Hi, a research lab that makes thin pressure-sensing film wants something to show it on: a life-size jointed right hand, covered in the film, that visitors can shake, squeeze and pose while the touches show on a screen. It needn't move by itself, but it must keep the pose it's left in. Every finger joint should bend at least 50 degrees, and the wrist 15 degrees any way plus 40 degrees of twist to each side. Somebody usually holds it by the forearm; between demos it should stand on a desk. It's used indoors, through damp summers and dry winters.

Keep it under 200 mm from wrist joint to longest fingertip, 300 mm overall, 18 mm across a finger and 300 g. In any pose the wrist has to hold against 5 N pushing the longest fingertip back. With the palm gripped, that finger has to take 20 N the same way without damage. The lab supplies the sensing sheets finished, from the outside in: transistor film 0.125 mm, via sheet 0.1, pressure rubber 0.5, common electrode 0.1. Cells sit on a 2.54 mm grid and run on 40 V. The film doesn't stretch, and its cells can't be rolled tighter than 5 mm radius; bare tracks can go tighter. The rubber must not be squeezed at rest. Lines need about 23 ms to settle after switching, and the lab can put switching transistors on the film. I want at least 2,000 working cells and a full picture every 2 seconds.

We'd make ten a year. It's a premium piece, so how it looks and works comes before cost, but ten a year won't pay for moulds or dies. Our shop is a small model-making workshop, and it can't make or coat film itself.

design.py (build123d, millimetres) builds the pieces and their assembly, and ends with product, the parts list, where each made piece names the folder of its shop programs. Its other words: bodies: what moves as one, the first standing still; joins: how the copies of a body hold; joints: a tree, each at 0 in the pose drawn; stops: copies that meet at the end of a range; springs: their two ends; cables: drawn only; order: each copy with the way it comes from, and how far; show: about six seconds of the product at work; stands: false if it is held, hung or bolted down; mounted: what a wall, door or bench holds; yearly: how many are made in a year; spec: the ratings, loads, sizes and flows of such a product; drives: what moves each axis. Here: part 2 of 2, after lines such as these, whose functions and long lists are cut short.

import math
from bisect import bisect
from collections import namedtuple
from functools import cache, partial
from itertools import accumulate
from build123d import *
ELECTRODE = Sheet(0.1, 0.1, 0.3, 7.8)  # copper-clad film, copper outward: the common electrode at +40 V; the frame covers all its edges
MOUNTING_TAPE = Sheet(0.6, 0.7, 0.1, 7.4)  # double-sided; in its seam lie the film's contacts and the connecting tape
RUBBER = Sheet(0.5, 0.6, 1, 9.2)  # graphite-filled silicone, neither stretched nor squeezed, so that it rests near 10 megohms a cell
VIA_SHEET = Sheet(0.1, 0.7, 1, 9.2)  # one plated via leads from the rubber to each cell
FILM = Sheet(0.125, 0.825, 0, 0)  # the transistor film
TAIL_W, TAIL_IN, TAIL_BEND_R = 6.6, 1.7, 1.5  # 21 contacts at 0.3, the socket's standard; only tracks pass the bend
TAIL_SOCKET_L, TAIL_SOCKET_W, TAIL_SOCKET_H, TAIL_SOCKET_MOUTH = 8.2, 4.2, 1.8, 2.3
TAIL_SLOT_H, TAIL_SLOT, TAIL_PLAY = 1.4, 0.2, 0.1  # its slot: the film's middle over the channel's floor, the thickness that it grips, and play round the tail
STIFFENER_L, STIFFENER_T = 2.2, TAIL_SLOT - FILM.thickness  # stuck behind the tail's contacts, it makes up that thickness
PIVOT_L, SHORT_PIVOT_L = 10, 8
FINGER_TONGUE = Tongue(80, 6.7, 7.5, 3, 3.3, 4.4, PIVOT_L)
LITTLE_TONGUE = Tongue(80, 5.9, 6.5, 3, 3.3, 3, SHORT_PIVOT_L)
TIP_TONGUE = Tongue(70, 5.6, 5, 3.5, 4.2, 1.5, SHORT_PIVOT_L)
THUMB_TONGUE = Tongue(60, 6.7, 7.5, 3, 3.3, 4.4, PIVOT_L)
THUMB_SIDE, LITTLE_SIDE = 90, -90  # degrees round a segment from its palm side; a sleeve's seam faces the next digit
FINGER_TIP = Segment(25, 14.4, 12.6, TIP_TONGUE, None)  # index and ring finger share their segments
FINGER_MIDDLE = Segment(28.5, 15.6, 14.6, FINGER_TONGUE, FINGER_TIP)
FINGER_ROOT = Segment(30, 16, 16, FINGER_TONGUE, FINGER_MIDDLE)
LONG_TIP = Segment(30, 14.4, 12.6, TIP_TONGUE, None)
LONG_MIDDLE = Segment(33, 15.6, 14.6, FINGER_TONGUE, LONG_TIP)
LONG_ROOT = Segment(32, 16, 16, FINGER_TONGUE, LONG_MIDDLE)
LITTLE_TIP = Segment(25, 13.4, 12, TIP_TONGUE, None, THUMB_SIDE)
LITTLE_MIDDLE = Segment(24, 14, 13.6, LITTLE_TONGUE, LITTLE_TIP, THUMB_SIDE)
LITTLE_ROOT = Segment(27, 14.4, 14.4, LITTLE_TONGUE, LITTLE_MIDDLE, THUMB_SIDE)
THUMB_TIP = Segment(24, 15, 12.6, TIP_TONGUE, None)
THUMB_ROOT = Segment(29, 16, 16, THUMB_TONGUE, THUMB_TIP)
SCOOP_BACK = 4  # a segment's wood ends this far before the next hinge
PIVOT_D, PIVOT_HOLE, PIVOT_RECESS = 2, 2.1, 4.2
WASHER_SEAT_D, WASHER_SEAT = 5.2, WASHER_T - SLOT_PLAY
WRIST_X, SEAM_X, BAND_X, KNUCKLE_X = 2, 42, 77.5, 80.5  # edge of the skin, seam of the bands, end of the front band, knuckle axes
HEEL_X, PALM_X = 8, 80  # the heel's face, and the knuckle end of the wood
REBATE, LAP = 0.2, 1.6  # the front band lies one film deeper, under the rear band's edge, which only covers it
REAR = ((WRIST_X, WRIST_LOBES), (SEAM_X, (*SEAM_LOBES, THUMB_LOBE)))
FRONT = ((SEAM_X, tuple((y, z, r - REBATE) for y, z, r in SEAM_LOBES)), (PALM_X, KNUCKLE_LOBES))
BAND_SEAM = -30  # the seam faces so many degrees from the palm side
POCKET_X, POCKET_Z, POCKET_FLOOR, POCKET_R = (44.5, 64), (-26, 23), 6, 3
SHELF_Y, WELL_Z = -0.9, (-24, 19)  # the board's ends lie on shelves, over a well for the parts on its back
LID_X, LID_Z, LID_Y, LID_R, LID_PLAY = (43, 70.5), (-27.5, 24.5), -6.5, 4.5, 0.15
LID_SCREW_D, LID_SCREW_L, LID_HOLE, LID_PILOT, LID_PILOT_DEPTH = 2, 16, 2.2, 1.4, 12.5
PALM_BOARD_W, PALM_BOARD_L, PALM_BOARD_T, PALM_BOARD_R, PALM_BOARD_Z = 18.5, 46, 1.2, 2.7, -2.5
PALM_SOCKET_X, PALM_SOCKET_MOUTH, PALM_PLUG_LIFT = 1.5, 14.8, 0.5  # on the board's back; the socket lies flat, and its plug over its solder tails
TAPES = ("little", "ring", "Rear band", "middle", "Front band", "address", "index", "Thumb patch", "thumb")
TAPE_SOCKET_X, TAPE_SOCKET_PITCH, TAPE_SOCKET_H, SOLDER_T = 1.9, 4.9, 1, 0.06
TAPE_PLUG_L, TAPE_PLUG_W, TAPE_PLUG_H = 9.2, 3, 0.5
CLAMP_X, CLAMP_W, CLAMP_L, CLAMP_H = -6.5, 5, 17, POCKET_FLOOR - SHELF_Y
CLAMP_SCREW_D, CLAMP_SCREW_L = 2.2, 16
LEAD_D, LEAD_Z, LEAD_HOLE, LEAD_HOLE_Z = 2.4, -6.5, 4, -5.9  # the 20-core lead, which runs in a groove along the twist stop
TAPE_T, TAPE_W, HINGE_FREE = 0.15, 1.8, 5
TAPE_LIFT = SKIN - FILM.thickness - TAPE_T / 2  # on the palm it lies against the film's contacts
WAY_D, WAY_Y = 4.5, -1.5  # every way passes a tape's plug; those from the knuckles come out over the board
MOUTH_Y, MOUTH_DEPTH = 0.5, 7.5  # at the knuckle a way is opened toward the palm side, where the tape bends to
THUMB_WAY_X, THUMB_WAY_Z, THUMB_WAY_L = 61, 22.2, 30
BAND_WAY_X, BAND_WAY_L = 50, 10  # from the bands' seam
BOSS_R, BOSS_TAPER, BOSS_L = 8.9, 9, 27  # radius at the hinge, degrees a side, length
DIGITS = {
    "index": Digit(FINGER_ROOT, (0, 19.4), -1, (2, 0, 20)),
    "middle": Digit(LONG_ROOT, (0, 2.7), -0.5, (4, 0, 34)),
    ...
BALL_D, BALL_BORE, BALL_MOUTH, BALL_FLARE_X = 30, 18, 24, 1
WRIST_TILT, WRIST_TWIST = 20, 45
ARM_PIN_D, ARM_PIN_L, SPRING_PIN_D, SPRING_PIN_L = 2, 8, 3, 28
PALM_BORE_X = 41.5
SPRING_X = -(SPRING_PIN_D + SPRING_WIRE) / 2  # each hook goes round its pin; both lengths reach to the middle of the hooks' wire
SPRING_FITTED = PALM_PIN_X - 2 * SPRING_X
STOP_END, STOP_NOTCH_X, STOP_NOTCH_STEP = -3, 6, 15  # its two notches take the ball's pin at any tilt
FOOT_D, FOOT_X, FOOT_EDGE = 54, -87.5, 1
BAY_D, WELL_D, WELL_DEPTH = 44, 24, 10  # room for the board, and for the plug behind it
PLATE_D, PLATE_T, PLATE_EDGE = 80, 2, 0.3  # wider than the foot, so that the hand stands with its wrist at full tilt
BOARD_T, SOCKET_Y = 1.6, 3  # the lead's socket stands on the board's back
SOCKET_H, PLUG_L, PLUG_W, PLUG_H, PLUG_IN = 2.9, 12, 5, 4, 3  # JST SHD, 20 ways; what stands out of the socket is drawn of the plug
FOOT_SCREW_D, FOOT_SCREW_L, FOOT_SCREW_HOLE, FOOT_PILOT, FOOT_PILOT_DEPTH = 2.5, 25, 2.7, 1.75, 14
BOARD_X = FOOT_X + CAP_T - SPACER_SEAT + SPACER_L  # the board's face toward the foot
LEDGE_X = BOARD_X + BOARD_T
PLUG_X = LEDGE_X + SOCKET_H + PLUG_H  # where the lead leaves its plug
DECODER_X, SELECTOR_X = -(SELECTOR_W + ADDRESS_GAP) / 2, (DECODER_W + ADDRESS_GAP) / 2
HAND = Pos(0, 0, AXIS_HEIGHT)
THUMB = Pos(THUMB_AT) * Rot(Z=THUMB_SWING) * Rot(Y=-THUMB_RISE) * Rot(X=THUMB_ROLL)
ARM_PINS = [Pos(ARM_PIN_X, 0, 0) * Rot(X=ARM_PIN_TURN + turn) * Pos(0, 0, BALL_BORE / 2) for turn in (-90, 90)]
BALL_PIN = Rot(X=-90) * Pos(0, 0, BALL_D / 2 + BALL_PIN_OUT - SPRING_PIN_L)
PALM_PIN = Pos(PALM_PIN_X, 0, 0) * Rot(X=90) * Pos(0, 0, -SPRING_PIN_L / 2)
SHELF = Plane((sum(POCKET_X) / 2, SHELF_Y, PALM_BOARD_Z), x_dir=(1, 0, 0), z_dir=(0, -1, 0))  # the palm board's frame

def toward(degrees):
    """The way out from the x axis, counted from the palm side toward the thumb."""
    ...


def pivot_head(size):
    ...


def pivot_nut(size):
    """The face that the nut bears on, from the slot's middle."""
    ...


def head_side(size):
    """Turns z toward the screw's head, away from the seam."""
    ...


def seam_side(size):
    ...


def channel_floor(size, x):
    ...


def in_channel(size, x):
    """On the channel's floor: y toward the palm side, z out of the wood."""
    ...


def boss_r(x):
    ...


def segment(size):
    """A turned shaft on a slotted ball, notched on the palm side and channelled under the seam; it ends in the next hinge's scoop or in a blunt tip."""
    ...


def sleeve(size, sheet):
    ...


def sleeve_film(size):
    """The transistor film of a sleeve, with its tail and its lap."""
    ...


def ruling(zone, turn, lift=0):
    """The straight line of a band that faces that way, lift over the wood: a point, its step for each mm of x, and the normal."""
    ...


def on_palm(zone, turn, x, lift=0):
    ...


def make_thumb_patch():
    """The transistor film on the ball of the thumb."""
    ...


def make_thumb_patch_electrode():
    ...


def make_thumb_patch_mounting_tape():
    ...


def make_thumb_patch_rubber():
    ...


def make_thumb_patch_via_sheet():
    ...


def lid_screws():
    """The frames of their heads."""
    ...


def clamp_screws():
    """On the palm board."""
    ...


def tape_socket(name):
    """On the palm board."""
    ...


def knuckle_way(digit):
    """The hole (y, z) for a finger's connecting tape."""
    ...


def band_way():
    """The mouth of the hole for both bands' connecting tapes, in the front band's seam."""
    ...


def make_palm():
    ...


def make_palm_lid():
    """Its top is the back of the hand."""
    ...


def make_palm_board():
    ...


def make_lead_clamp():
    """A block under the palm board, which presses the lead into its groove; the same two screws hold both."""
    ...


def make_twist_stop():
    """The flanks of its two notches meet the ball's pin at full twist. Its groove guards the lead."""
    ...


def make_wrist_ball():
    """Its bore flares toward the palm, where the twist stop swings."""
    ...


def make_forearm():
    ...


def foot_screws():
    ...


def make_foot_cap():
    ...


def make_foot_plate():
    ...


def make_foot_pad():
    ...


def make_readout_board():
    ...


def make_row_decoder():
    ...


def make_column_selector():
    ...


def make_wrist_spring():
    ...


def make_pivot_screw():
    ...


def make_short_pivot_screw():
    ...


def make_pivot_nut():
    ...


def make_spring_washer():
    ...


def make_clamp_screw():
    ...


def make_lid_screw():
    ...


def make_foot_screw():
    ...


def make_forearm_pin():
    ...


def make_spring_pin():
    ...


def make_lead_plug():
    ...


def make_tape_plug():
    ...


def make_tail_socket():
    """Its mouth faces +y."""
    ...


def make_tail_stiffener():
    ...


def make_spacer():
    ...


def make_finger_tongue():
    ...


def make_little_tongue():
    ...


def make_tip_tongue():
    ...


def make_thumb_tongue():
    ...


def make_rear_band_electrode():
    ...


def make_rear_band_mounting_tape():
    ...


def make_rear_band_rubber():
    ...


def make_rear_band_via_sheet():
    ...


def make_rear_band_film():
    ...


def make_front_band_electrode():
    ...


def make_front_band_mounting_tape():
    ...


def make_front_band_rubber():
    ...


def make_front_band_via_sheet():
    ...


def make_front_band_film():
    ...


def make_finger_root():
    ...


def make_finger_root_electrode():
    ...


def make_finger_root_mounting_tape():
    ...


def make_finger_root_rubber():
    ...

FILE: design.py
def make_finger_root_via_sheet():
    return sleeve(FINGER_ROOT, VIA_SHEET)


def make_finger_root_film():
    return sleeve_film(FINGER_ROOT)


def make_finger_middle():
    return segment(FINGER_MIDDLE)


def make_finger_middle_electrode():
    return sleeve(FINGER_MIDDLE, ELECTRODE)


def make_finger_middle_mounting_tape():
    return sleeve(FINGER_MIDDLE, MOUNTING_TAPE)


def make_finger_middle_rubber():
    return sleeve(FINGER_MIDDLE, RUBBER)


def make_finger_middle_via_sheet():
    return sleeve(FINGER_MIDDLE, VIA_SHEET)


def make_finger_middle_film():
    return sleeve_film(FINGER_MIDDLE)


def make_finger_tip():
    return segment(FINGER_TIP)


def make_finger_tip_electrode():
    return sleeve(FINGER_TIP, ELECTRODE)


def make_finger_tip_mounting_tape():
    return sleeve(FINGER_TIP, MOUNTING_TAPE)


def make_finger_tip_rubber():
    return sleeve(FINGER_TIP, RUBBER)


def make_finger_tip_via_sheet():
    return sleeve(FINGER_TIP, VIA_SHEET)


def make_finger_tip_film():
    return sleeve_film(FINGER_TIP)


def make_long_root():
    return segment(LONG_ROOT)


def make_long_root_electrode():
    return sleeve(LONG_ROOT, ELECTRODE)


def make_long_root_mounting_tape():
    return sleeve(LONG_ROOT, MOUNTING_TAPE)


def make_long_root_rubber():
    return sleeve(LONG_ROOT, RUBBER)


def make_long_root_via_sheet():
    return sleeve(LONG_ROOT, VIA_SHEET)


def make_long_root_film():
    return sleeve_film(LONG_ROOT)


def make_long_middle():
    return segment(LONG_MIDDLE)


def make_long_middle_electrode():
    return sleeve(LONG_MIDDLE, ELECTRODE)


def make_long_middle_mounting_tape():
    return sleeve(LONG_MIDDLE, MOUNTING_TAPE)


def make_long_middle_rubber():
    return sleeve(LONG_MIDDLE, RUBBER)


def make_long_middle_via_sheet():
    return sleeve(LONG_MIDDLE, VIA_SHEET)


def make_long_middle_film():
    return sleeve_film(LONG_MIDDLE)


def make_long_tip():
    return segment(LONG_TIP)


def make_long_tip_electrode():
    return sleeve(LONG_TIP, ELECTRODE)


def make_long_tip_mounting_tape():
    return sleeve(LONG_TIP, MOUNTING_TAPE)


def make_long_tip_rubber():
    return sleeve(LONG_TIP, RUBBER)


def make_long_tip_via_sheet():
    return sleeve(LONG_TIP, VIA_SHEET)


def make_long_tip_film():
    return sleeve_film(LONG_TIP)


def make_little_root():
    return segment(LITTLE_ROOT)


def make_little_root_electrode():
    return sleeve(LITTLE_ROOT, ELECTRODE)


def make_little_root_mounting_tape():
    return sleeve(LITTLE_ROOT, MOUNTING_TAPE)


def make_little_root_rubber():
    return sleeve(LITTLE_ROOT, RUBBER)


def make_little_root_via_sheet():
    return sleeve(LITTLE_ROOT, VIA_SHEET)


def make_little_root_film():
    return sleeve_film(LITTLE_ROOT)


def make_little_middle():
    return segment(LITTLE_MIDDLE)


def make_little_middle_electrode():
    return sleeve(LITTLE_MIDDLE, ELECTRODE)


def make_little_middle_mounting_tape():
    return sleeve(LITTLE_MIDDLE, MOUNTING_TAPE)


def make_little_middle_rubber():
    return sleeve(LITTLE_MIDDLE, RUBBER)


def make_little_middle_via_sheet():
    return sleeve(LITTLE_MIDDLE, VIA_SHEET)


def make_little_middle_film():
    return sleeve_film(LITTLE_MIDDLE)


def make_little_tip():
    return segment(LITTLE_TIP)


def make_little_tip_electrode():
    return sleeve(LITTLE_TIP, ELECTRODE)


def make_little_tip_mounting_tape():
    return sleeve(LITTLE_TIP, MOUNTING_TAPE)


def make_little_tip_rubber():
    return sleeve(LITTLE_TIP, RUBBER)


def make_little_tip_via_sheet():
    return sleeve(LITTLE_TIP, VIA_SHEET)


def make_little_tip_film():
    return sleeve_film(LITTLE_TIP)


def make_thumb_root():
    return segment(THUMB_ROOT)


def make_thumb_root_electrode():
    return sleeve(THUMB_ROOT, ELECTRODE)


def make_thumb_root_mounting_tape():
    return sleeve(THUMB_ROOT, MOUNTING_TAPE)


def make_thumb_root_rubber():
    return sleeve(THUMB_ROOT, RUBBER)


def make_thumb_root_via_sheet():
    return sleeve(THUMB_ROOT, VIA_SHEET)


def make_thumb_root_film():
    return sleeve_film(THUMB_ROOT)


def make_thumb_tip():
    return segment(THUMB_TIP)


def make_thumb_tip_electrode():
    return sleeve(THUMB_TIP, ELECTRODE)


def make_thumb_tip_mounting_tape():
    return sleeve(THUMB_TIP, MOUNTING_TAPE)


def make_thumb_tip_rubber():
    return sleeve(THUMB_TIP, RUBBER)


def make_thumb_tip_via_sheet():
    return sleeve(THUMB_TIP, VIA_SHEET)


def make_thumb_tip_film():
    return sleeve_film(THUMB_TIP)


def root_frame(digit):
    return Pos(KNUCKLE_X, *digit.knuckle) * Rot(Y=-digit.lean) if digit.knuckle else THUMB


# Every hinge from the palm outward. fixed: its frame on the piece before it; moved: its segment's frame; the rest names its copies
Hinge = namedtuple("Hinge", "name digit size pose fixed moved before kind number tongue screw nut washer socket stiffener")
KINDS = {FINGER_ROOT: "Finger root", FINGER_MIDDLE: "Finger middle", FINGER_TIP: "Finger tip", LONG_ROOT: "Long root", LONG_MIDDLE: "Long middle", LONG_TIP: "Long tip",
         LITTLE_ROOT: "Little root", LITTLE_MIDDLE: "Little middle", LITTLE_TIP: "Little tip", THUMB_ROOT: "Thumb root", THUMB_TIP: "Thumb tip"}
TONGUES = {FINGER_TONGUE: "Finger tongue", LITTLE_TONGUE: "Little tongue", TIP_TONGUE: "Tip tongue", THUMB_TONGUE: "Thumb tongue"}
SCREWS = {PIVOT_L: "Pivot screw", SHORT_PIVOT_L: "Short pivot screw"}
PALM_PATCHES = ("Front band", "Rear band", "Thumb patch")
SHEETS = ("electrode", "mounting tape", "rubber", "via sheet", "film")


def lay_hinges():
    hinges = []
    for digit_name, digit in DIGITS.items():
        size, fixed, before = digit.root, HAND * root_frame(digit), None
        for place, pose in zip(("knuckle", "middle", "end") if digit.knuckle else ("root", "end"), digit.pose):
            number = 1 + sum(h.size == size for h in hinges)
            leaf = f"{TONGUES[size.tongue]}-{1 + sum(h.size.tongue == size.tongue for h in hinges)}"
            screw = f"{SCREWS[size.tongue.screw]}-{1 + sum(h.size.tongue.screw == size.tongue.screw for h in hinges)}"
            others = [f"{piece}-{len(hinges) + 1}" for piece in ("Pivot nut", "Spring washer", "Tail socket", "Tail stiffener")]
            before = Hinge(f"{digit_name} {place}", digit_name, size, pose, fixed, fixed * Rot(Z=pose), before, KINDS[size], number, leaf, screw, *others)
            hinges.append(before)
            size, fixed = size.child, before.moved * Pos(size.length, 0, 0)
    return hinges


HINGES = lay_hinges()
FOOT = HAND * Location(Plane((FOOT_X, 0, 0), x_dir=(0, 1, 0), z_dir=(-1, 0, 0)))  # z out of the foot
PALM_BOARD = HAND * SHELF.location
BOARD_TOP = PALM_BOARD * Pos(0, 0, PALM_BOARD_T)
UNDER_LID = HAND * SHELF.offset(SHELF_Y - LID_Y).location * Rot(X=180)
PALM_PLUG = PALM_BOARD * Pos(PALM_SOCKET_X, PALM_SOCKET_MOUTH, -PALM_PLUG_LIFT - PLUG_W / 2) * Rot(X=90)
TAPE_PLUGS = {name: BOARD_TOP * Pos(*tape_socket(name), SOLDER_T + TAPE_SOCKET_H) for name in TAPES}
ON_TAIL = Pos(0, TAIL_SOCKET_MOUTH - TAIL_IN + STIFFENER_L / 2, TAIL_SLOT_H + FILM.thickness / 2)  # in a socket's frame


def on_segments(size, piece):
    return [h.moved * piece for h in HINGES if h.size == size]


def on_hinges(kind, piece):
    return [h.fixed * piece for h in HINGES if h.size.tongue == kind]


def in_recesses(length, screw):
    return [h.moved * head_side(h.size) * Pos(0, 0, pivot_head(h.size)) * screw for h in HINGES if h.size.tongue.screw == length]


def socket_frame(hinge):
    return hinge.moved * in_channel(hinge.size, hinge.size.length / 2).location


if __name__ == "__main__":
    clamp_screw, lid_screw, foot_screw, spacer = make_clamp_screw(), make_lid_screw(), make_foot_screw(), make_spacer()
    spring_pin, forearm_pin, nut, spring_washer = make_spring_pin(), make_forearm_pin(), make_pivot_nut(), make_spring_washer()
    lead_plug, tape_plug, tail_socket, stiffener = make_lead_plug(), make_tape_plug(), make_tail_socket(), make_tail_stiffener()
    assembly = Compound(children=[
        HAND * make_forearm(),  # Forearm-1
        HAND * make_wrist_ball(),  # Wrist ball-1
        HAND * make_palm(),  # Palm-1
        HAND * make_twist_stop(),  # Twist stop-1
        HAND * Pos(SPRING_X, 0, 0) * Rot(Y=90) * make_wrist_spring(),  # Wrist spring-1
        *[HAND * frame * forearm_pin for frame in ARM_PINS],  # Forearm pin
        *[HAND * frame * spring_pin for frame in (PALM_PIN, BALL_PIN)],  # Spring pin
        FOOT * Pos(0, 0, FOOT_X - LEDGE_X) * make_readout_board(),  # Readout board-1
        FOOT * Pos(SOCKET_Y, 0, FOOT_X - PLUG_X) * lead_plug,  # Lead plug-1
        *[FOOT * spot * Pos(0, 0, FOOT_X - BOARD_X) * spacer for spot in foot_screws()],  # Spacer
        FOOT * make_foot_cap(),  # Foot cap-1
        *[FOOT * spot * foot_screw for spot in foot_screws()],  # Foot screw
        FOOT * make_foot_plate(),  # Foot plate-1
        FOOT * Pos(0, 0, PLATE_T) * make_foot_pad(),  # Foot pad-1
        PALM_BOARD * make_palm_board(),  # Palm board-1
        PALM_PLUG * lead_plug,  # Lead plug-2
        PALM_BOARD * Pos(CLAMP_X, LEAD_Z - PALM_BOARD_Z, -CLAMP_H) * make_lead_clamp(),  # Lead clamp-1
        *[BOARD_TOP * Pos(*spot, 0) * clamp_screw for spot in clamp_screws()],  # Clamp screw
        *[frame * tape_plug for frame in TAPE_PLUGS.values()],  # Tape plug
        HAND * make_palm_lid(),  # Palm lid-1
        *[HAND * head * lid_screw for head in lid_screws()],  # Lid screw
        UNDER_LID * Pos(DECODER_X, 0, 0) * make_row_decoder(),  # Row decoder-1
        UNDER_LID * Pos(SELECTOR_X, 0, 0) * make_column_selector(),  # Column selector-1
        HAND * THUMB * make_thumb_patch_electrode(),  # Thumb patch electrode-1
        HAND * THUMB * make_thumb_patch_mounting_tape(),  # Thumb patch mounting tape-1
        HAND * THUMB * make_thumb_patch_rubber(),  # Thumb patch rubber-1
        HAND * THUMB * make_thumb_patch_via_sheet(),  # Thumb patch via sheet-1
        HAND * THUMB * make_thumb_patch(),  # Thumb patch-1
        *on_hinges(FINGER_TONGUE, make_finger_tongue()),  # Finger tongue
        *on_hinges(LITTLE_TONGUE, make_little_tongue()),  # Little tongue
        *on_hinges(TIP_TONGUE, make_tip_tongue()),  # Tip tongue
        *on_hinges(THUMB_TONGUE, make_thumb_tongue()),  # Thumb tongue
        *[h.fixed * Pos(0, 0, h.size.tongue.thickness / 2 - WASHER_SEAT) * spring_washer for h in HINGES],  # Spring washer
        *in_recesses(PIVOT_L, make_pivot_screw()),  # Pivot screw
        *in_recesses(SHORT_PIVOT_L, make_short_pivot_screw()),  # Short pivot screw
        *[h.moved * seam_side(h.size) * Pos(0, 0, pivot_nut(h.size)) * Rot(Z=90) * nut for h in HINGES],  # Pivot nut
        *[socket_frame(h) * tail_socket for h in HINGES],  # Tail socket
        *[socket_frame(h) * ON_TAIL * stiffener for h in HINGES],  # Tail stiffener
        HAND * make_rear_band_electrode(),  # Rear band electrode-1
        HAND * make_rear_band_mounting_tape(),  # Rear band mounting tape-1
        HAND * make_rear_band_rubber(),  # Rear band rubber-1
        HAND * make_rear_band_via_sheet(),  # Rear band via sheet-1
        HAND * make_rear_band_film(),  # Rear band film-1
        HAND * make_front_band_electrode(),  # Front band electrode-1
        HAND * make_front_band_mounting_tape(),  # Front band mounting tape-1
        HAND * make_front_band_rubber(),  # Front band rubber-1
        HAND * make_front_band_via_sheet(),  # Front band via sheet-1
        HAND * make_front_band_film(),  # Front band film-1
        *on_segments(FINGER_ROOT, make_finger_root()),  # Finger root
        *on_segments(FINGER_ROOT, make_finger_root_electrode()),  # Finger root electrode
        *on_segments(FINGER_ROOT, make_finger_root_mounting_tape()),  # Finger root mounting tape
        *on_segments(FINGER_ROOT, make_finger_root_rubber()),  # Finger root rubber
        *on_segments(FINGER_ROOT, make_finger_root_via_sheet()),  # Finger root via sheet
        *on_segments(FINGER_ROOT, make_finger_root_film()),  # Finger root film
        *on_segments(FINGER_MIDDLE, make_finger_middle()),  # Finger middle
        *on_segments(FINGER_MIDDLE, make_finger_middle_electrode()),  # Finger middle electrode
        *on_segments(FINGER_MIDDLE, make_finger_middle_mounting_tape()),  # Finger middle mounting tape
        *on_segments(FINGER_MIDDLE, make_finger_middle_rubber()),  # Finger middle rubber
        *on_segments(FINGER_MIDDLE, make_finger_middle_via_sheet()),  # Finger middle via sheet
        *on_segments(FINGER_MIDDLE, make_finger_middle_film()),  # Finger middle film
        *on_segments(FINGER_TIP, make_finger_tip()),  # Finger tip
        *on_segments(FINGER_TIP, make_finger_tip_electrode()),  # Finger tip electrode
        *on_segments(FINGER_TIP, make_finger_tip_mounting_tape()),  # Finger tip mounting tape
        *on_segments(FINGER_TIP, make_finger_tip_rubber()),  # Finger tip rubber
        *on_segments(FINGER_TIP, make_finger_tip_via_sheet()),  # Finger tip via sheet
        *on_segments(FINGER_TIP, make_finger_tip_film()),  # Finger tip film
        *on_segments(LONG_ROOT, make_long_root()),  # Long root
        *on_segments(LONG_ROOT, make_long_root_electrode()),  # Long root electrode
        *on_segments(LONG_ROOT, make_long_root_mounting_tape()),  # Long root mounting tape
        *on_segments(LONG_ROOT, make_long_root_rubber()),  # Long root rubber
        *on_segments(LONG_ROOT, make_long_root_via_sheet()),  # Long root via sheet
        *on_segments(LONG_ROOT, make_long_root_film()),  # Long root film
        *on_segments(LONG_MIDDLE, make_long_middle()),  # Long middle
        *on_segments(LONG_MIDDLE, make_long_middle_electrode()),  # Long middle electrode
        *on_segments(LONG_MIDDLE, make_long_middle_mounting_tape()),  # Long middle mounting tape
        *on_segments(LONG_MIDDLE, make_long_middle_rubber()),  # Long middle rubber
        *on_segments(LONG_MIDDLE, make_long_middle_via_sheet()),  # Long middle via sheet
        *on_segments(LONG_MIDDLE, make_long_middle_film()),  # Long middle film
        *on_segments(LONG_TIP, make_long_tip()),  # Long tip
        *on_segments(LONG_TIP, make_long_tip_electrode()),  # Long tip electrode
        *on_segments(LONG_TIP, make_long_tip_mounting_tape()),  # Long tip mounting tape
        *on_segments(LONG_TIP, make_long_tip_rubber()),  # Long tip rubber
        *on_segments(LONG_TIP, make_long_tip_via_sheet()),  # Long tip via sheet
        *on_segments(LONG_TIP, make_long_tip_film()),  # Long tip film
        *on_segments(LITTLE_ROOT, make_little_root()),  # Little root
        *on_segments(LITTLE_ROOT, make_little_root_electrode()),  # Little root electrode
        *on_segments(LITTLE_ROOT, make_little_root_mounting_tape()),  # Little root mounting tape
        *on_segments(LITTLE_ROOT, make_little_root_rubber()),  # Little root rubber
        *on_segments(LITTLE_ROOT, make_little_root_via_sheet()),  # Little root via sheet
        *on_segments(LITTLE_ROOT, make_little_root_film()),  # Little root film
        *on_segments(LITTLE_MIDDLE, make_little_middle()),  # Little middle
        *on_segments(LITTLE_MIDDLE, make_little_middle_electrode()),  # Little middle electrode
        *on_segments(LITTLE_MIDDLE, make_little_middle_mounting_tape()),  # Little middle mounting tape
        *on_segments(LITTLE_MIDDLE, make_little_middle_rubber()),  # Little middle rubber
        *on_segments(LITTLE_MIDDLE, make_little_middle_via_sheet()),  # Little middle via sheet
        *on_segments(LITTLE_MIDDLE, make_little_middle_film()),  # Little middle film
        *on_segments(LITTLE_TIP, make_little_tip()),  # Little tip
        *on_segments(LITTLE_TIP, make_little_tip_electrode()),  # Little tip electrode
        *on_segments(LITTLE_TIP, make_little_tip_mounting_tape()),  # Little tip mounting tape
        *on_segments(LITTLE_TIP, make_little_tip_rubber()),  # Little tip rubber
        *on_segments(LITTLE_TIP, make_little_tip_via_sheet()),  # Little tip via sheet
        *on_segments(LITTLE_TIP, make_little_tip_film()),  # Little tip film
        *on_segments(THUMB_ROOT, make_thumb_root()),  # Thumb root
        *on_segments(THUMB_ROOT, make_thumb_root_electrode()),  # Thumb root electrode
        *on_segments(THUMB_ROOT, make_thumb_root_mounting_tape()),  # Thumb root mounting tape
        *on_segments(THUMB_ROOT, make_thumb_root_rubber()),  # Thumb root rubber
        *on_segments(THUMB_ROOT, make_thumb_root_via_sheet()),  # Thumb root via sheet
        *on_segments(THUMB_ROOT, make_thumb_root_film()),  # Thumb root film
        *on_segments(THUMB_TIP, make_thumb_tip()),  # Thumb tip
        *on_segments(THUMB_TIP, make_thumb_tip_electrode()),  # Thumb tip electrode
        *on_segments(THUMB_TIP, make_thumb_tip_mounting_tape()),  # Thumb tip mounting tape
        *on_segments(THUMB_TIP, make_thumb_tip_rubber()),  # Thumb tip rubber
        *on_segments(THUMB_TIP, make_thumb_tip_via_sheet()),  # Thumb tip via sheet
        *on_segments(THUMB_TIP, make_thumb_tip_film()),  # Thumb tip film
    ])


def wood_of(hinge):
    return f"{hinge.kind}-{hinge.number}" if hinge else "Palm-1"


def body_of(hinge):
    return hinge.name if hinge else "palm"


def sheets_of(kind):
    """The five pieces of a patch, from the wood outward."""
    return [kind if (kind, sheet) == ("Thumb patch", "film") else f"{kind} {sheet}" for sheet in SHEETS]


def skin_of(kind, number=1):
    return [f"{name}-{number}" for name in sheets_of(kind)]


def point(frame, *at):
    return [round(v, 3) for v in (frame * Pos(*at)).position]


def way(frame, *along):
    return [round(v, 5) for v in (frame * Pos(*along)).position - frame.position]


def made(name, material, finish, **more):
    return {name: {"folder": name.lower().replace(" ", "_"), "material": material, "finish": finish, **more}}


def film(name, finish):
    return made(name, "PET", finish, flexible=True)


def pieces():
    table = {}
    for name in ("Forearm", "Wrist ball", "Palm", "Palm lid", "Lead clamp", *KINDS.values(), "Foot cap"):
        table |= made(name, "maple", "maple")
    for kind, name in TONGUES.items():
        table |= made(name, "beech", "beech") if kind is TIP_TONGUE else made(name, "aluminium 6061-T6", "aluminium")
    for patch in (*KINDS.values(), *PALM_PATCHES):
        electrode, tape, rubber, vias, transistors = sheets_of(patch)
        table |= film(electrode, "copper") | made(tape, "foam", "grey foam") | made(rubber, "silicone", "black rubber")
        table |= film(vias, "#8a4a2a plastic") | film(transistors, "gold")
    table |= film("Row decoder", "gold") | film("Column selector", "gold") | film("Tail stiffener", "#8a4a2a plastic")
    table |= made("Wrist spring", "spring steel", "steel") | made("Twist stop", "aluminium 6061-T6", "aluminium") | made("Foot pad", "felt", "dark red felt")
    table |= made("Foot plate", "aluminium 6061-T6", "aluminium")
    table |= made("Readout board", "FR4", "green") | made("Palm board", "FR4", "green")
    return table | {
        **{name: {"bought": f"ISO7045 M{PIVOT_D}x{length}"} for length, name in SCREWS.items()},
        "Pivot nut": {"bought": f"ISO4035 M{PIVOT_D}"},
        "Spring washer": {"bought": f"DIN137 M{PIVOT_D}"},
        "Tail socket": {"bought": "FPC socket Molex 502250-2191, 21 ways, 50 V, soldered on the connecting tape", "material": "PBT-GF30", "finish": "black plastic", "grams": 0.08},
        "Tape plug": {"bought": "plug Molex SlimStack 502430-3410, 34 ways, 50 V, soldered on the connecting tape", "material": "PBT-GF30", "finish": "black plastic", "grams": 0.04},
        "Clamp screw": {"bought": f"TAPPING {CLAMP_SCREW_D}x{CLAMP_SCREW_L}"},
        "Lid screw": {"bought": f"WOOD {LID_SCREW_D}x{LID_SCREW_L}", "finish": "brass"},
        "Foot screw": {"bought": f"WOOD {FOOT_SCREW_D}x{FOOT_SCREW_L}"},
        "Forearm pin": {"bought": f"hardened dowel pin DIN 6325 {ARM_PIN_D} x {ARM_PIN_L}", "material": "bearing steel 100Cr6", "finish": "blackened steel", "grams": 0.2},
        "Spring pin": {"bought": f"hardened dowel pin DIN 6325 {SPRING_PIN_D} x {SPRING_PIN_L}", "material": "bearing steel 100Cr6", "finish": "steel", "grams": 1.5},
        "Lead plug": {"bought": "keyed plug JST SHDR-20V-S-B, crimped on the lead", "material": "PBT-GF30", "finish": "white plastic", "grams": 0.3},
        "Spacer": {"bought": "round spacer M2.5 x 8, bore 2.7, outside 5, nylon", "material": "PA6", "finish": "white plastic", "grams": 0.13},
    }


ADDRESS_FILMS = ["Row decoder-1", "Column selector-1"]
CLAMP_SCREWS, LID_SCREWS, FOREARM_PINS = ([f"{name}-1", f"{name}-2"] for name in ("Clamp screw", "Lid screw", "Forearm pin"))
PLUGS = {name: f"Tape plug-{k}" for k, name in enumerate(TAPES, 1)}
SPACERS = ["Spacer-1", "Spacer-2", "Spacer-3"]


def bodies():
    inside = ["Twist stop-1", "Spring pin-1", "Palm board-1", "Lead plug-2", "Lead clamp-1", *CLAMP_SCREWS, *LID_SCREWS, *ADDRESS_FILMS, *PLUGS.values()]
    table = {"forearm": ["Forearm-1"], "palm": ["Palm-1", "Palm lid-1", *inside, *(copy for name in PALM_PATCHES for copy in skin_of(name))]}
    for h in HINGES:
        table[h.name] = [wood_of(h), h.screw, h.nut, h.socket, h.stiffener, *skin_of(h.kind, h.number)]
        table[body_of(h.before)] += [h.tongue, h.washer]
    return table

def joins():
    """Tongues and twist stop are set in epoxy. Films, sockets, foot plate and pad are stuck with adhesive tape."""
    # A band is stuck to the palm only beside its seam, with peelable tape, and nowhere to the lid: it unwraps whole, and hangs on its connecting tape
    glued = [(h.tongue, wood_of(h.before)) for h in HINGES] + [(h.socket, wood_of(h)) for h in HINGES]
    glued += [(h.stiffener, skin_of(h.kind, h.number)[-1]) for h in HINGES]
    for wood, electrode, tape, _, vias, transistors in [[wood_of(h), *skin_of(h.kind, h.number)] for h in HINGES] + [["Palm-1", *skin_of(name)] for name in PALM_PATCHES]:
        # The rubber is shut in on all sides. Via sheet and film are laminated, with their contacts bare
        glued += [(electrode, wood), (tape, electrode), (transistors, tape), (vias, transistors)]
    glued += [(name, "Palm lid-1") for name in ADDRESS_FILMS] + [(name, "Foot cap-1") for name in (*SPACERS, "Foot plate-1")]
    glued += [("Twist stop-1", "Palm-1"), ("Foot pad-1", "Foot plate-1")]
    pins = [("Spring pin-1", "Palm-1"), ("Spring pin-2", "Wrist ball-1"), *((name, wood) for name in FOREARM_PINS for wood in ("Forearm-1", "Wrist ball-1"))]
    return [[*pair, "glue"] for pair in glued] + [[*pair, "press"] for pair in pins]


def joints():
    """Every joint is posed by hand and keeps its pose by friction."""
    # The heel's collar meets the forearm's rim at full tilt, and the twist stop meets the ball's pin at full twist
    wrist = {"name": "wrist", "type": "ball", "on": "forearm", "moves": "palm", "at": point(HAND, 0, 0, 0), "axis": [1, 0, 0], "holds_by": ["Wrist ball-1", "Palm-1"],
             "range": {"tilt": [-WRIST_TILT, WRIST_TILT], "lean": [-WRIST_TILT, WRIST_TILT], "turn": [-WRIST_TWIST, WRIST_TWIST]}}
    return [wrist] + [{"name": h.name, "type": "hinge", "on": body_of(h.before), "moves": h.name, "at": point(h.fixed, 0, 0, 0), "axis": way(h.fixed, 0, 0, 1),
                       "range": [-h.pose, h.size.bend - h.pose], "holds_by": [h.washer, wood_of(h)]} for h in HINGES]


def wrapped(copies):
    return [{"put": [copy], "in_place": "wound"} for copy in copies]


def digit_steps(name):
    """A digit is jointed, wrapped and tested on the bench, where the driver reaches every screw, and then glued into the palm by its first tongue."""
    # A washer lies in its seat crown up, and so leads itself into the slot; each nut takes a drop of thread locker
    # The connecting tape is laid with its sockets, and its 40 V lugs are soldered on the electrodes' edges before the frames cover them
    # A stiffener is stuck on its film in the flat, and is wound on with it
    # Each film's tail is plugged in while its seam is still open. To change a film, the fingers beside it are bent away and its lap is peeled
    hinges = [h for h in HINGES if h.digit == name]
    steps = []
    for h in hinges:
        steps += [{"put": [h.tongue], "from": way(h.fixed, 1, 0, 0), "travel": 20}, {"put": [h.washer], "from": way(h.fixed, 0, 0, 1), "travel": 15},
                  {"put": [wood_of(h)], "from": way(h.moved, 1, 0, 0), "travel": 20}, {"put": [h.nut], "from": way(h.moved * seam_side(h.size), 0, 0, 1), "travel": 15},
                  {"put": [h.screw], "from": way(h.moved * head_side(h.size), 0, 0, 1), "travel": 15}]
    steps += [{"put": [h.socket], "from": way(socket_frame(h), 0, 0, 1), "travel": 10} for h in hinges]
    for h in hinges:
        steps += wrapped([*skin_of(h.kind, h.number), h.stiffener])
    return [{"group": name, "steps": steps}, {"put": [f"@{name}"], "from": way(hinges[0].fixed, 1, 0, 0), "travel": 120}]


def order():
    from_foot = lambda *copies: {"put": list(copies), "from": [-1, 0, 0], "travel": 40}
    from_back = lambda *copies: {"put": list(copies), "from": [0, -1, 0], "travel": 35}
    return [
        {"put": ["Palm-1"]},
        # The lead goes from the pocket through the bore, with its far contacts crimped on but not yet clicked into their plug, and is bedded in the twist stop's groove
        {"put": ["Twist stop-1"], "from": [-1, 0, 0], "travel": 45},
        {"put": ["Wrist spring-1"], "from": [-1, 0, 0], "travel": 45},
        from_back("Spring pin-1"),
        {"put": ["Wrist ball-1"], "from": [-1, 0, 0], "travel": 30},
        {"put": ["Spring pin-2"], "from": [0, 1, 0], "travel": 35},  # through the rear hook, which a screw puller on the ball's rear mouth draws past the centre
        {"put": ["Forearm-1"], "from": [-1, 0, 0], "travel": 30},
        *[{"put": [name], "from": way(frame, 0, 0, 1), "travel": 20} for name, frame in zip(FOREARM_PINS, ARM_PINS)],
        # Each connecting tape's plug is pushed through its way into the pocket as its patch or digit goes on; the bands' go in now, and the bands hang on them
        *wrapped(skin_of("Thumb patch")),
        *[step for name in DIGITS for step in digit_steps(name)],
        from_back("Lead clamp-1"),
        {"group": "board", "steps": [{"put": ["Palm board-1"]}, {"put": ["Lead plug-2"], "path": [[0, 0, -PLUG_IN], [0, 10, 0]]}]}, from_back("@board"),
        from_back(*CLAMP_SCREWS), from_back(*PLUGS.values()),
        {"group": "lid", "steps": [{"put": ["Palm lid-1"]}, *({"put": [name], "from": [0, 1, 0], "travel": 10} for name in ADDRESS_FILMS)]}, from_back("@lid"),
        from_back(*LID_SCREWS),
        *wrapped([*skin_of("Front band"), *skin_of("Rear band")]),
        from_foot("Lead plug-1"), from_foot("Readout board-1"),
        {"group": "cap", "steps": [{"put": ["Foot cap-1"]}, {"put": SPACERS, "from": [1, 0, 0], "travel": 10}]}, from_foot("@cap"),
        from_foot("Foot screw-1", "Foot screw-2", "Foot screw-3"), from_foot("Foot plate-1"), from_foot("Foot pad-1"),
    ]


def through(body, frame, at, along):
    return [body, point(frame, *at), way(frame, *along)]


def tape_run(*points):
    return {"d": TAPE_T, "finish": "gold", "through": list(points)}


def connecting_tape(name, *onward):
    """It leaves its plug toward the fingers, with slack to lift the plug out of the pocket"""
    return tape_run(through("palm", TAPE_PLUGS[name], (TAPE_PLUG_L / 2, 0, TAPE_PLUG_H / 2), (1, 0, 0)), *onward)


def on_edge(hinge, x, y=0):
    """The middle of a digit's tape, in a segment's channel."""
    frame = hinge.moved * in_channel(hinge.size, x).location
    return [hinge.name, point(frame, 0, y, TAPE_W / 2), way(hinge.moved, 1, 0, 0)]


def thumb_way():
    return [through("palm", HAND, (THUMB_WAY_X, y, THUMB_WAY_Z), (0, 1, 0)) for y in (SHELF_Y, POCKET_FLOOR + 1)]


def digit_tape(name):
    """One tape, as its runs from the plug to the first socket and from socket to socket; it passes behind each."""
    digit, hinges = DIGITS[name], [h for h in HINGES if h.digit == name]
    if digit.knuckle:
        z = knuckle_way(digit)[1]
        onward = [through("palm", HAND, (POCKET_X[1] + 1, WAY_Y - 1.5, z), (1, 0, 0)), through("palm", HAND, (KNUCKLE_X - HINGE_FREE, digit.knuckle[0] - MOUTH_Y, z), (1, 0.3, 0))]
    else:
        onward = [*thumb_way(), through("palm", HAND * THUMB, (1 - SCOOP_BACK, 0, -channel_floor(THUMB_ROOT, 0) - TAPE_W / 2), (1, 0, 0))]
    behind = lambda h, side: on_edge(h, (h.size.length + side * TAIL_SOCKET_L) / 2, TAIL_SOCKET_MOUTH - TAIL_SOCKET_W - TAPE_T / 2)
    arriving = lambda h: [on_edge(h, HINGE_FREE), behind(h, -1), behind(h, 0)]
    leaving = lambda h: [behind(h, 0), behind(h, 1), on_edge(h, h.size.length - SCOOP_BACK)]
    return [connecting_tape(name, *onward, *arriving(hinges[0])), *(tape_run(*leaving(h.before), *arriving(h)) for h in hinges[1:])]


def patch_tape():
    """It leaves the thumb's way, and ends on the contacts under the film's edge on the back of the boss."""
    end = Vector(-SCOOP_BACK / 2, 0, 0) + toward(LITTLE_SIDE - 60) * (boss_r(-SCOOP_BACK / 2) + TAPE_LIFT)
    over = Vector(-SCOOP_BACK / 2, 0, 0) + toward(LITTLE_SIDE - 25) * (BOSS_R - 0.5)
    return connecting_tape("Thumb patch", *thumb_way(), *(through("palm", HAND * THUMB, at, toward(LITTLE_SIDE - turn)) for at, turn in ((over, 115), (end, 150))))


def band_tape(name, side, *runs):
    """Round the board's front edge, along the well's floor and up into the front band's seam; it follows the seams (zone, x) toward the fingers (side 1) or the wrist (-1)."""
    edge, row = PALM_BOARD_W / 2 + TAPE_T, tape_socket(name)[1]
    well = [through("palm", PALM_BOARD, (edge, row, z), (0, 0, -1)) for z in (PALM_BOARD_T, 2 - CLAMP_H)]
    well += [through("palm", PALM_BOARD, (0, row - 2 * TAPE_PLUG_W, 0.5 - CLAMP_H), (-0.5, -1, 0))]
    hole = [through("palm", HAND * band_way().location, (0, 0, z), (0, 0, 1)) for z in (2 - BAND_WAY_L, -1)]
    seam = [through("palm", HAND, on_palm(zone, BAND_SEAM + 2, at, TAPE_LIFT), ruling(zone, BAND_SEAM)[1] * side) for zone, at in runs]
    return connecting_tape(name, *well, *hole, *seam)


def address_tape(x):
    """One of its two branches, with slack to lift the lid."""
    return connecting_tape("address", through("palm", UNDER_LID, (x, 0, FILM.thickness + TAPE_T / 2), (-1, 0, 0)))


def wrist_lead():
    """From plug to plug. It leaves the twist stop's groove behind the ball's pin, and swings free in the ball's and the forearm's bore"""
    # It has 30 mm more than is drawn, in a loose curl in the forearm's bore, for tilt and twist and so that the board comes out to be unplugged
    rearward = lambda body, *at: through(body, HAND, at, (-1, 0, 0))
    clamp_x = sum(POCKET_X) / 2 + CLAMP_X
    return {"d": LEAD_D, "finish": "grey plastic", "through": [
        through("palm", PALM_PLUG, (0, 0, PLUG_H), (0, 0, 1)), *(rearward("palm", x, 0, LEAD_Z) for x in (clamp_x + CLAMP_W / 2, PALM_BORE_X, STOP_END)),
        rearward("forearm", -BALL_D, 0, LEAD_Z / 2), rearward("forearm", PLUG_X + WELL_DEPTH, SOCKET_Y, 0), rearward("forearm", PLUG_X, SOCKET_Y, 0)]}


def cables():
    bands = [band_tape("Front band", 1, (FRONT, BAND_WAY_X + WAY_D / 2), (FRONT, BAND_X - 2 * HINGE_FREE)),
             band_tape("Rear band", -1, (FRONT, BAND_WAY_X - WAY_D / 2), (FRONT, SEAM_X + LAP), (REAR, SEAM_X - LAP), (REAR, HEEL_X + HINGE_FREE))]
    return [wrist_lead(), *map(address_tape, (DECODER_X, SELECTOR_X)), *(run for name in DIGITS for run in digit_tape(name)), patch_tape(), *bands]


def grip(*bends, thumb):
    return {h.name: bend - h.pose for name in DIGITS for h, bend in zip([h for h in HINGES if h.digit == name], thumb if name == "thumb" else bends)}


product = {
    "name": "Robot hand with electronic skin",
    "yearly": 10,
    "pieces": pieces(),
    "bodies": bodies(),
    "joins": joins(),
    "joints": joints(),
    "stops": [{"joint": h.name, "at": at, "between": [wood_of(h), h.tongue]} for h in HINGES for at in (-h.pose, h.size.bend - h.pose)]
    + [{"joint": "wrist.turn", "at": at, "between": ["Twist stop-1", "Spring pin-2"]} for at in (-WRIST_TWIST, WRIST_TWIST)],
    "springs": [{"copy": "Wrist spring-1", "from": ["forearm", point(HAND, SPRING_X, 0, 0)], "to": ["palm", point(HAND, SPRING_X + SPRING_FITTED, 0, 0)]}],
    # Rails: +40 V from a bench supply that is limited to 20 mA, at the readout board's J1 and through its D1 and R24; +5 V, 10 mA from U1 on that board; +5 V, 0.1 mA from U13 on the palm board.
    # All patches share 12 word lines and 4 select lines. A row of transistors on each film joins one of every four bit lines to an output
    # A sleeve has 4 outputs for up to 16 bit lines, a band 16 for up to 64, the thumb patch 8: 96 in all, each on a track of its own to the palm board.
    # In each step the films take 23 ms to settle; then the palm board's twelve multiplexers pass the 96 outputs to the lead's four, in 24 turns of 0.25 ms.
    # Skin: the readout board's J2 -> the 20-core lead (40 V, ground, 4 row and 2 column bits, 2 activation lines, 6 lines for the multiplexers, 4 outputs)
    # -> the palm board's J1 -> the address tape -> row decoder and column selector -> the same tape -> the palm board's other eight sockets
    # -> connecting tapes (12 word lines, 4 select lines, 40 V for the electrodes, the outputs) -> the sleeves' sockets and tails, the thumb patch and the bands.
    # Bands, thumb patch and address films are bonded to their tapes on the bench, flat and face up, with anisotropic conductive tape.
    "cables": cables(),
    "drives": [],  # the hand is posed by hand
    "order": order(),
    "show": [
        {"move": grip(0, 0, 0, thumb=(0, 0)), "seconds": 0.5},
        {"move": grip(0, 0, 0, thumb=(35, 40)), "seconds": 0.6},
        {"move": grip(5, 5, 25, thumb=(0, 0)), "seconds": 0.5},
        {"move": grip(35, 40, 35, thumb=(0, 10)), "seconds": 0.7},
        {"move": {"wrist.tilt": 15}, "seconds": 0.5},
        {"move": {"wrist.tilt": -15}, "seconds": 0.7},
        {"move": {"wrist.tilt": 0, "wrist.lean": 15, "wrist.turn": 30}, "seconds": 0.7},
        {"move": {"wrist.lean": 0, "wrist.turn": 0, **grip(65, 70, 55, thumb=(0, 10))}, "seconds": 0.9},
        {"move": {h.name: 0 for h in HINGES}, "seconds": 0.9},
    ],
    # In the handshake someone holds the forearm, which is fixed to nothing; at other times it stands upright on its foot
    # Upright, it tips at 19 degrees with the wrist straight and the fingers open, and at 11 degrees in the worst pose
    "stands": False,
    "mounted": ["Forearm-1"],
    "spec": {"grams": 264, "volts": 40, "loads": [{"on": "Long tip-1", "newtons": 5, "way": [0, -1, 0]}, {"joint": "middle knuckle", "newtons": 20}]},
}
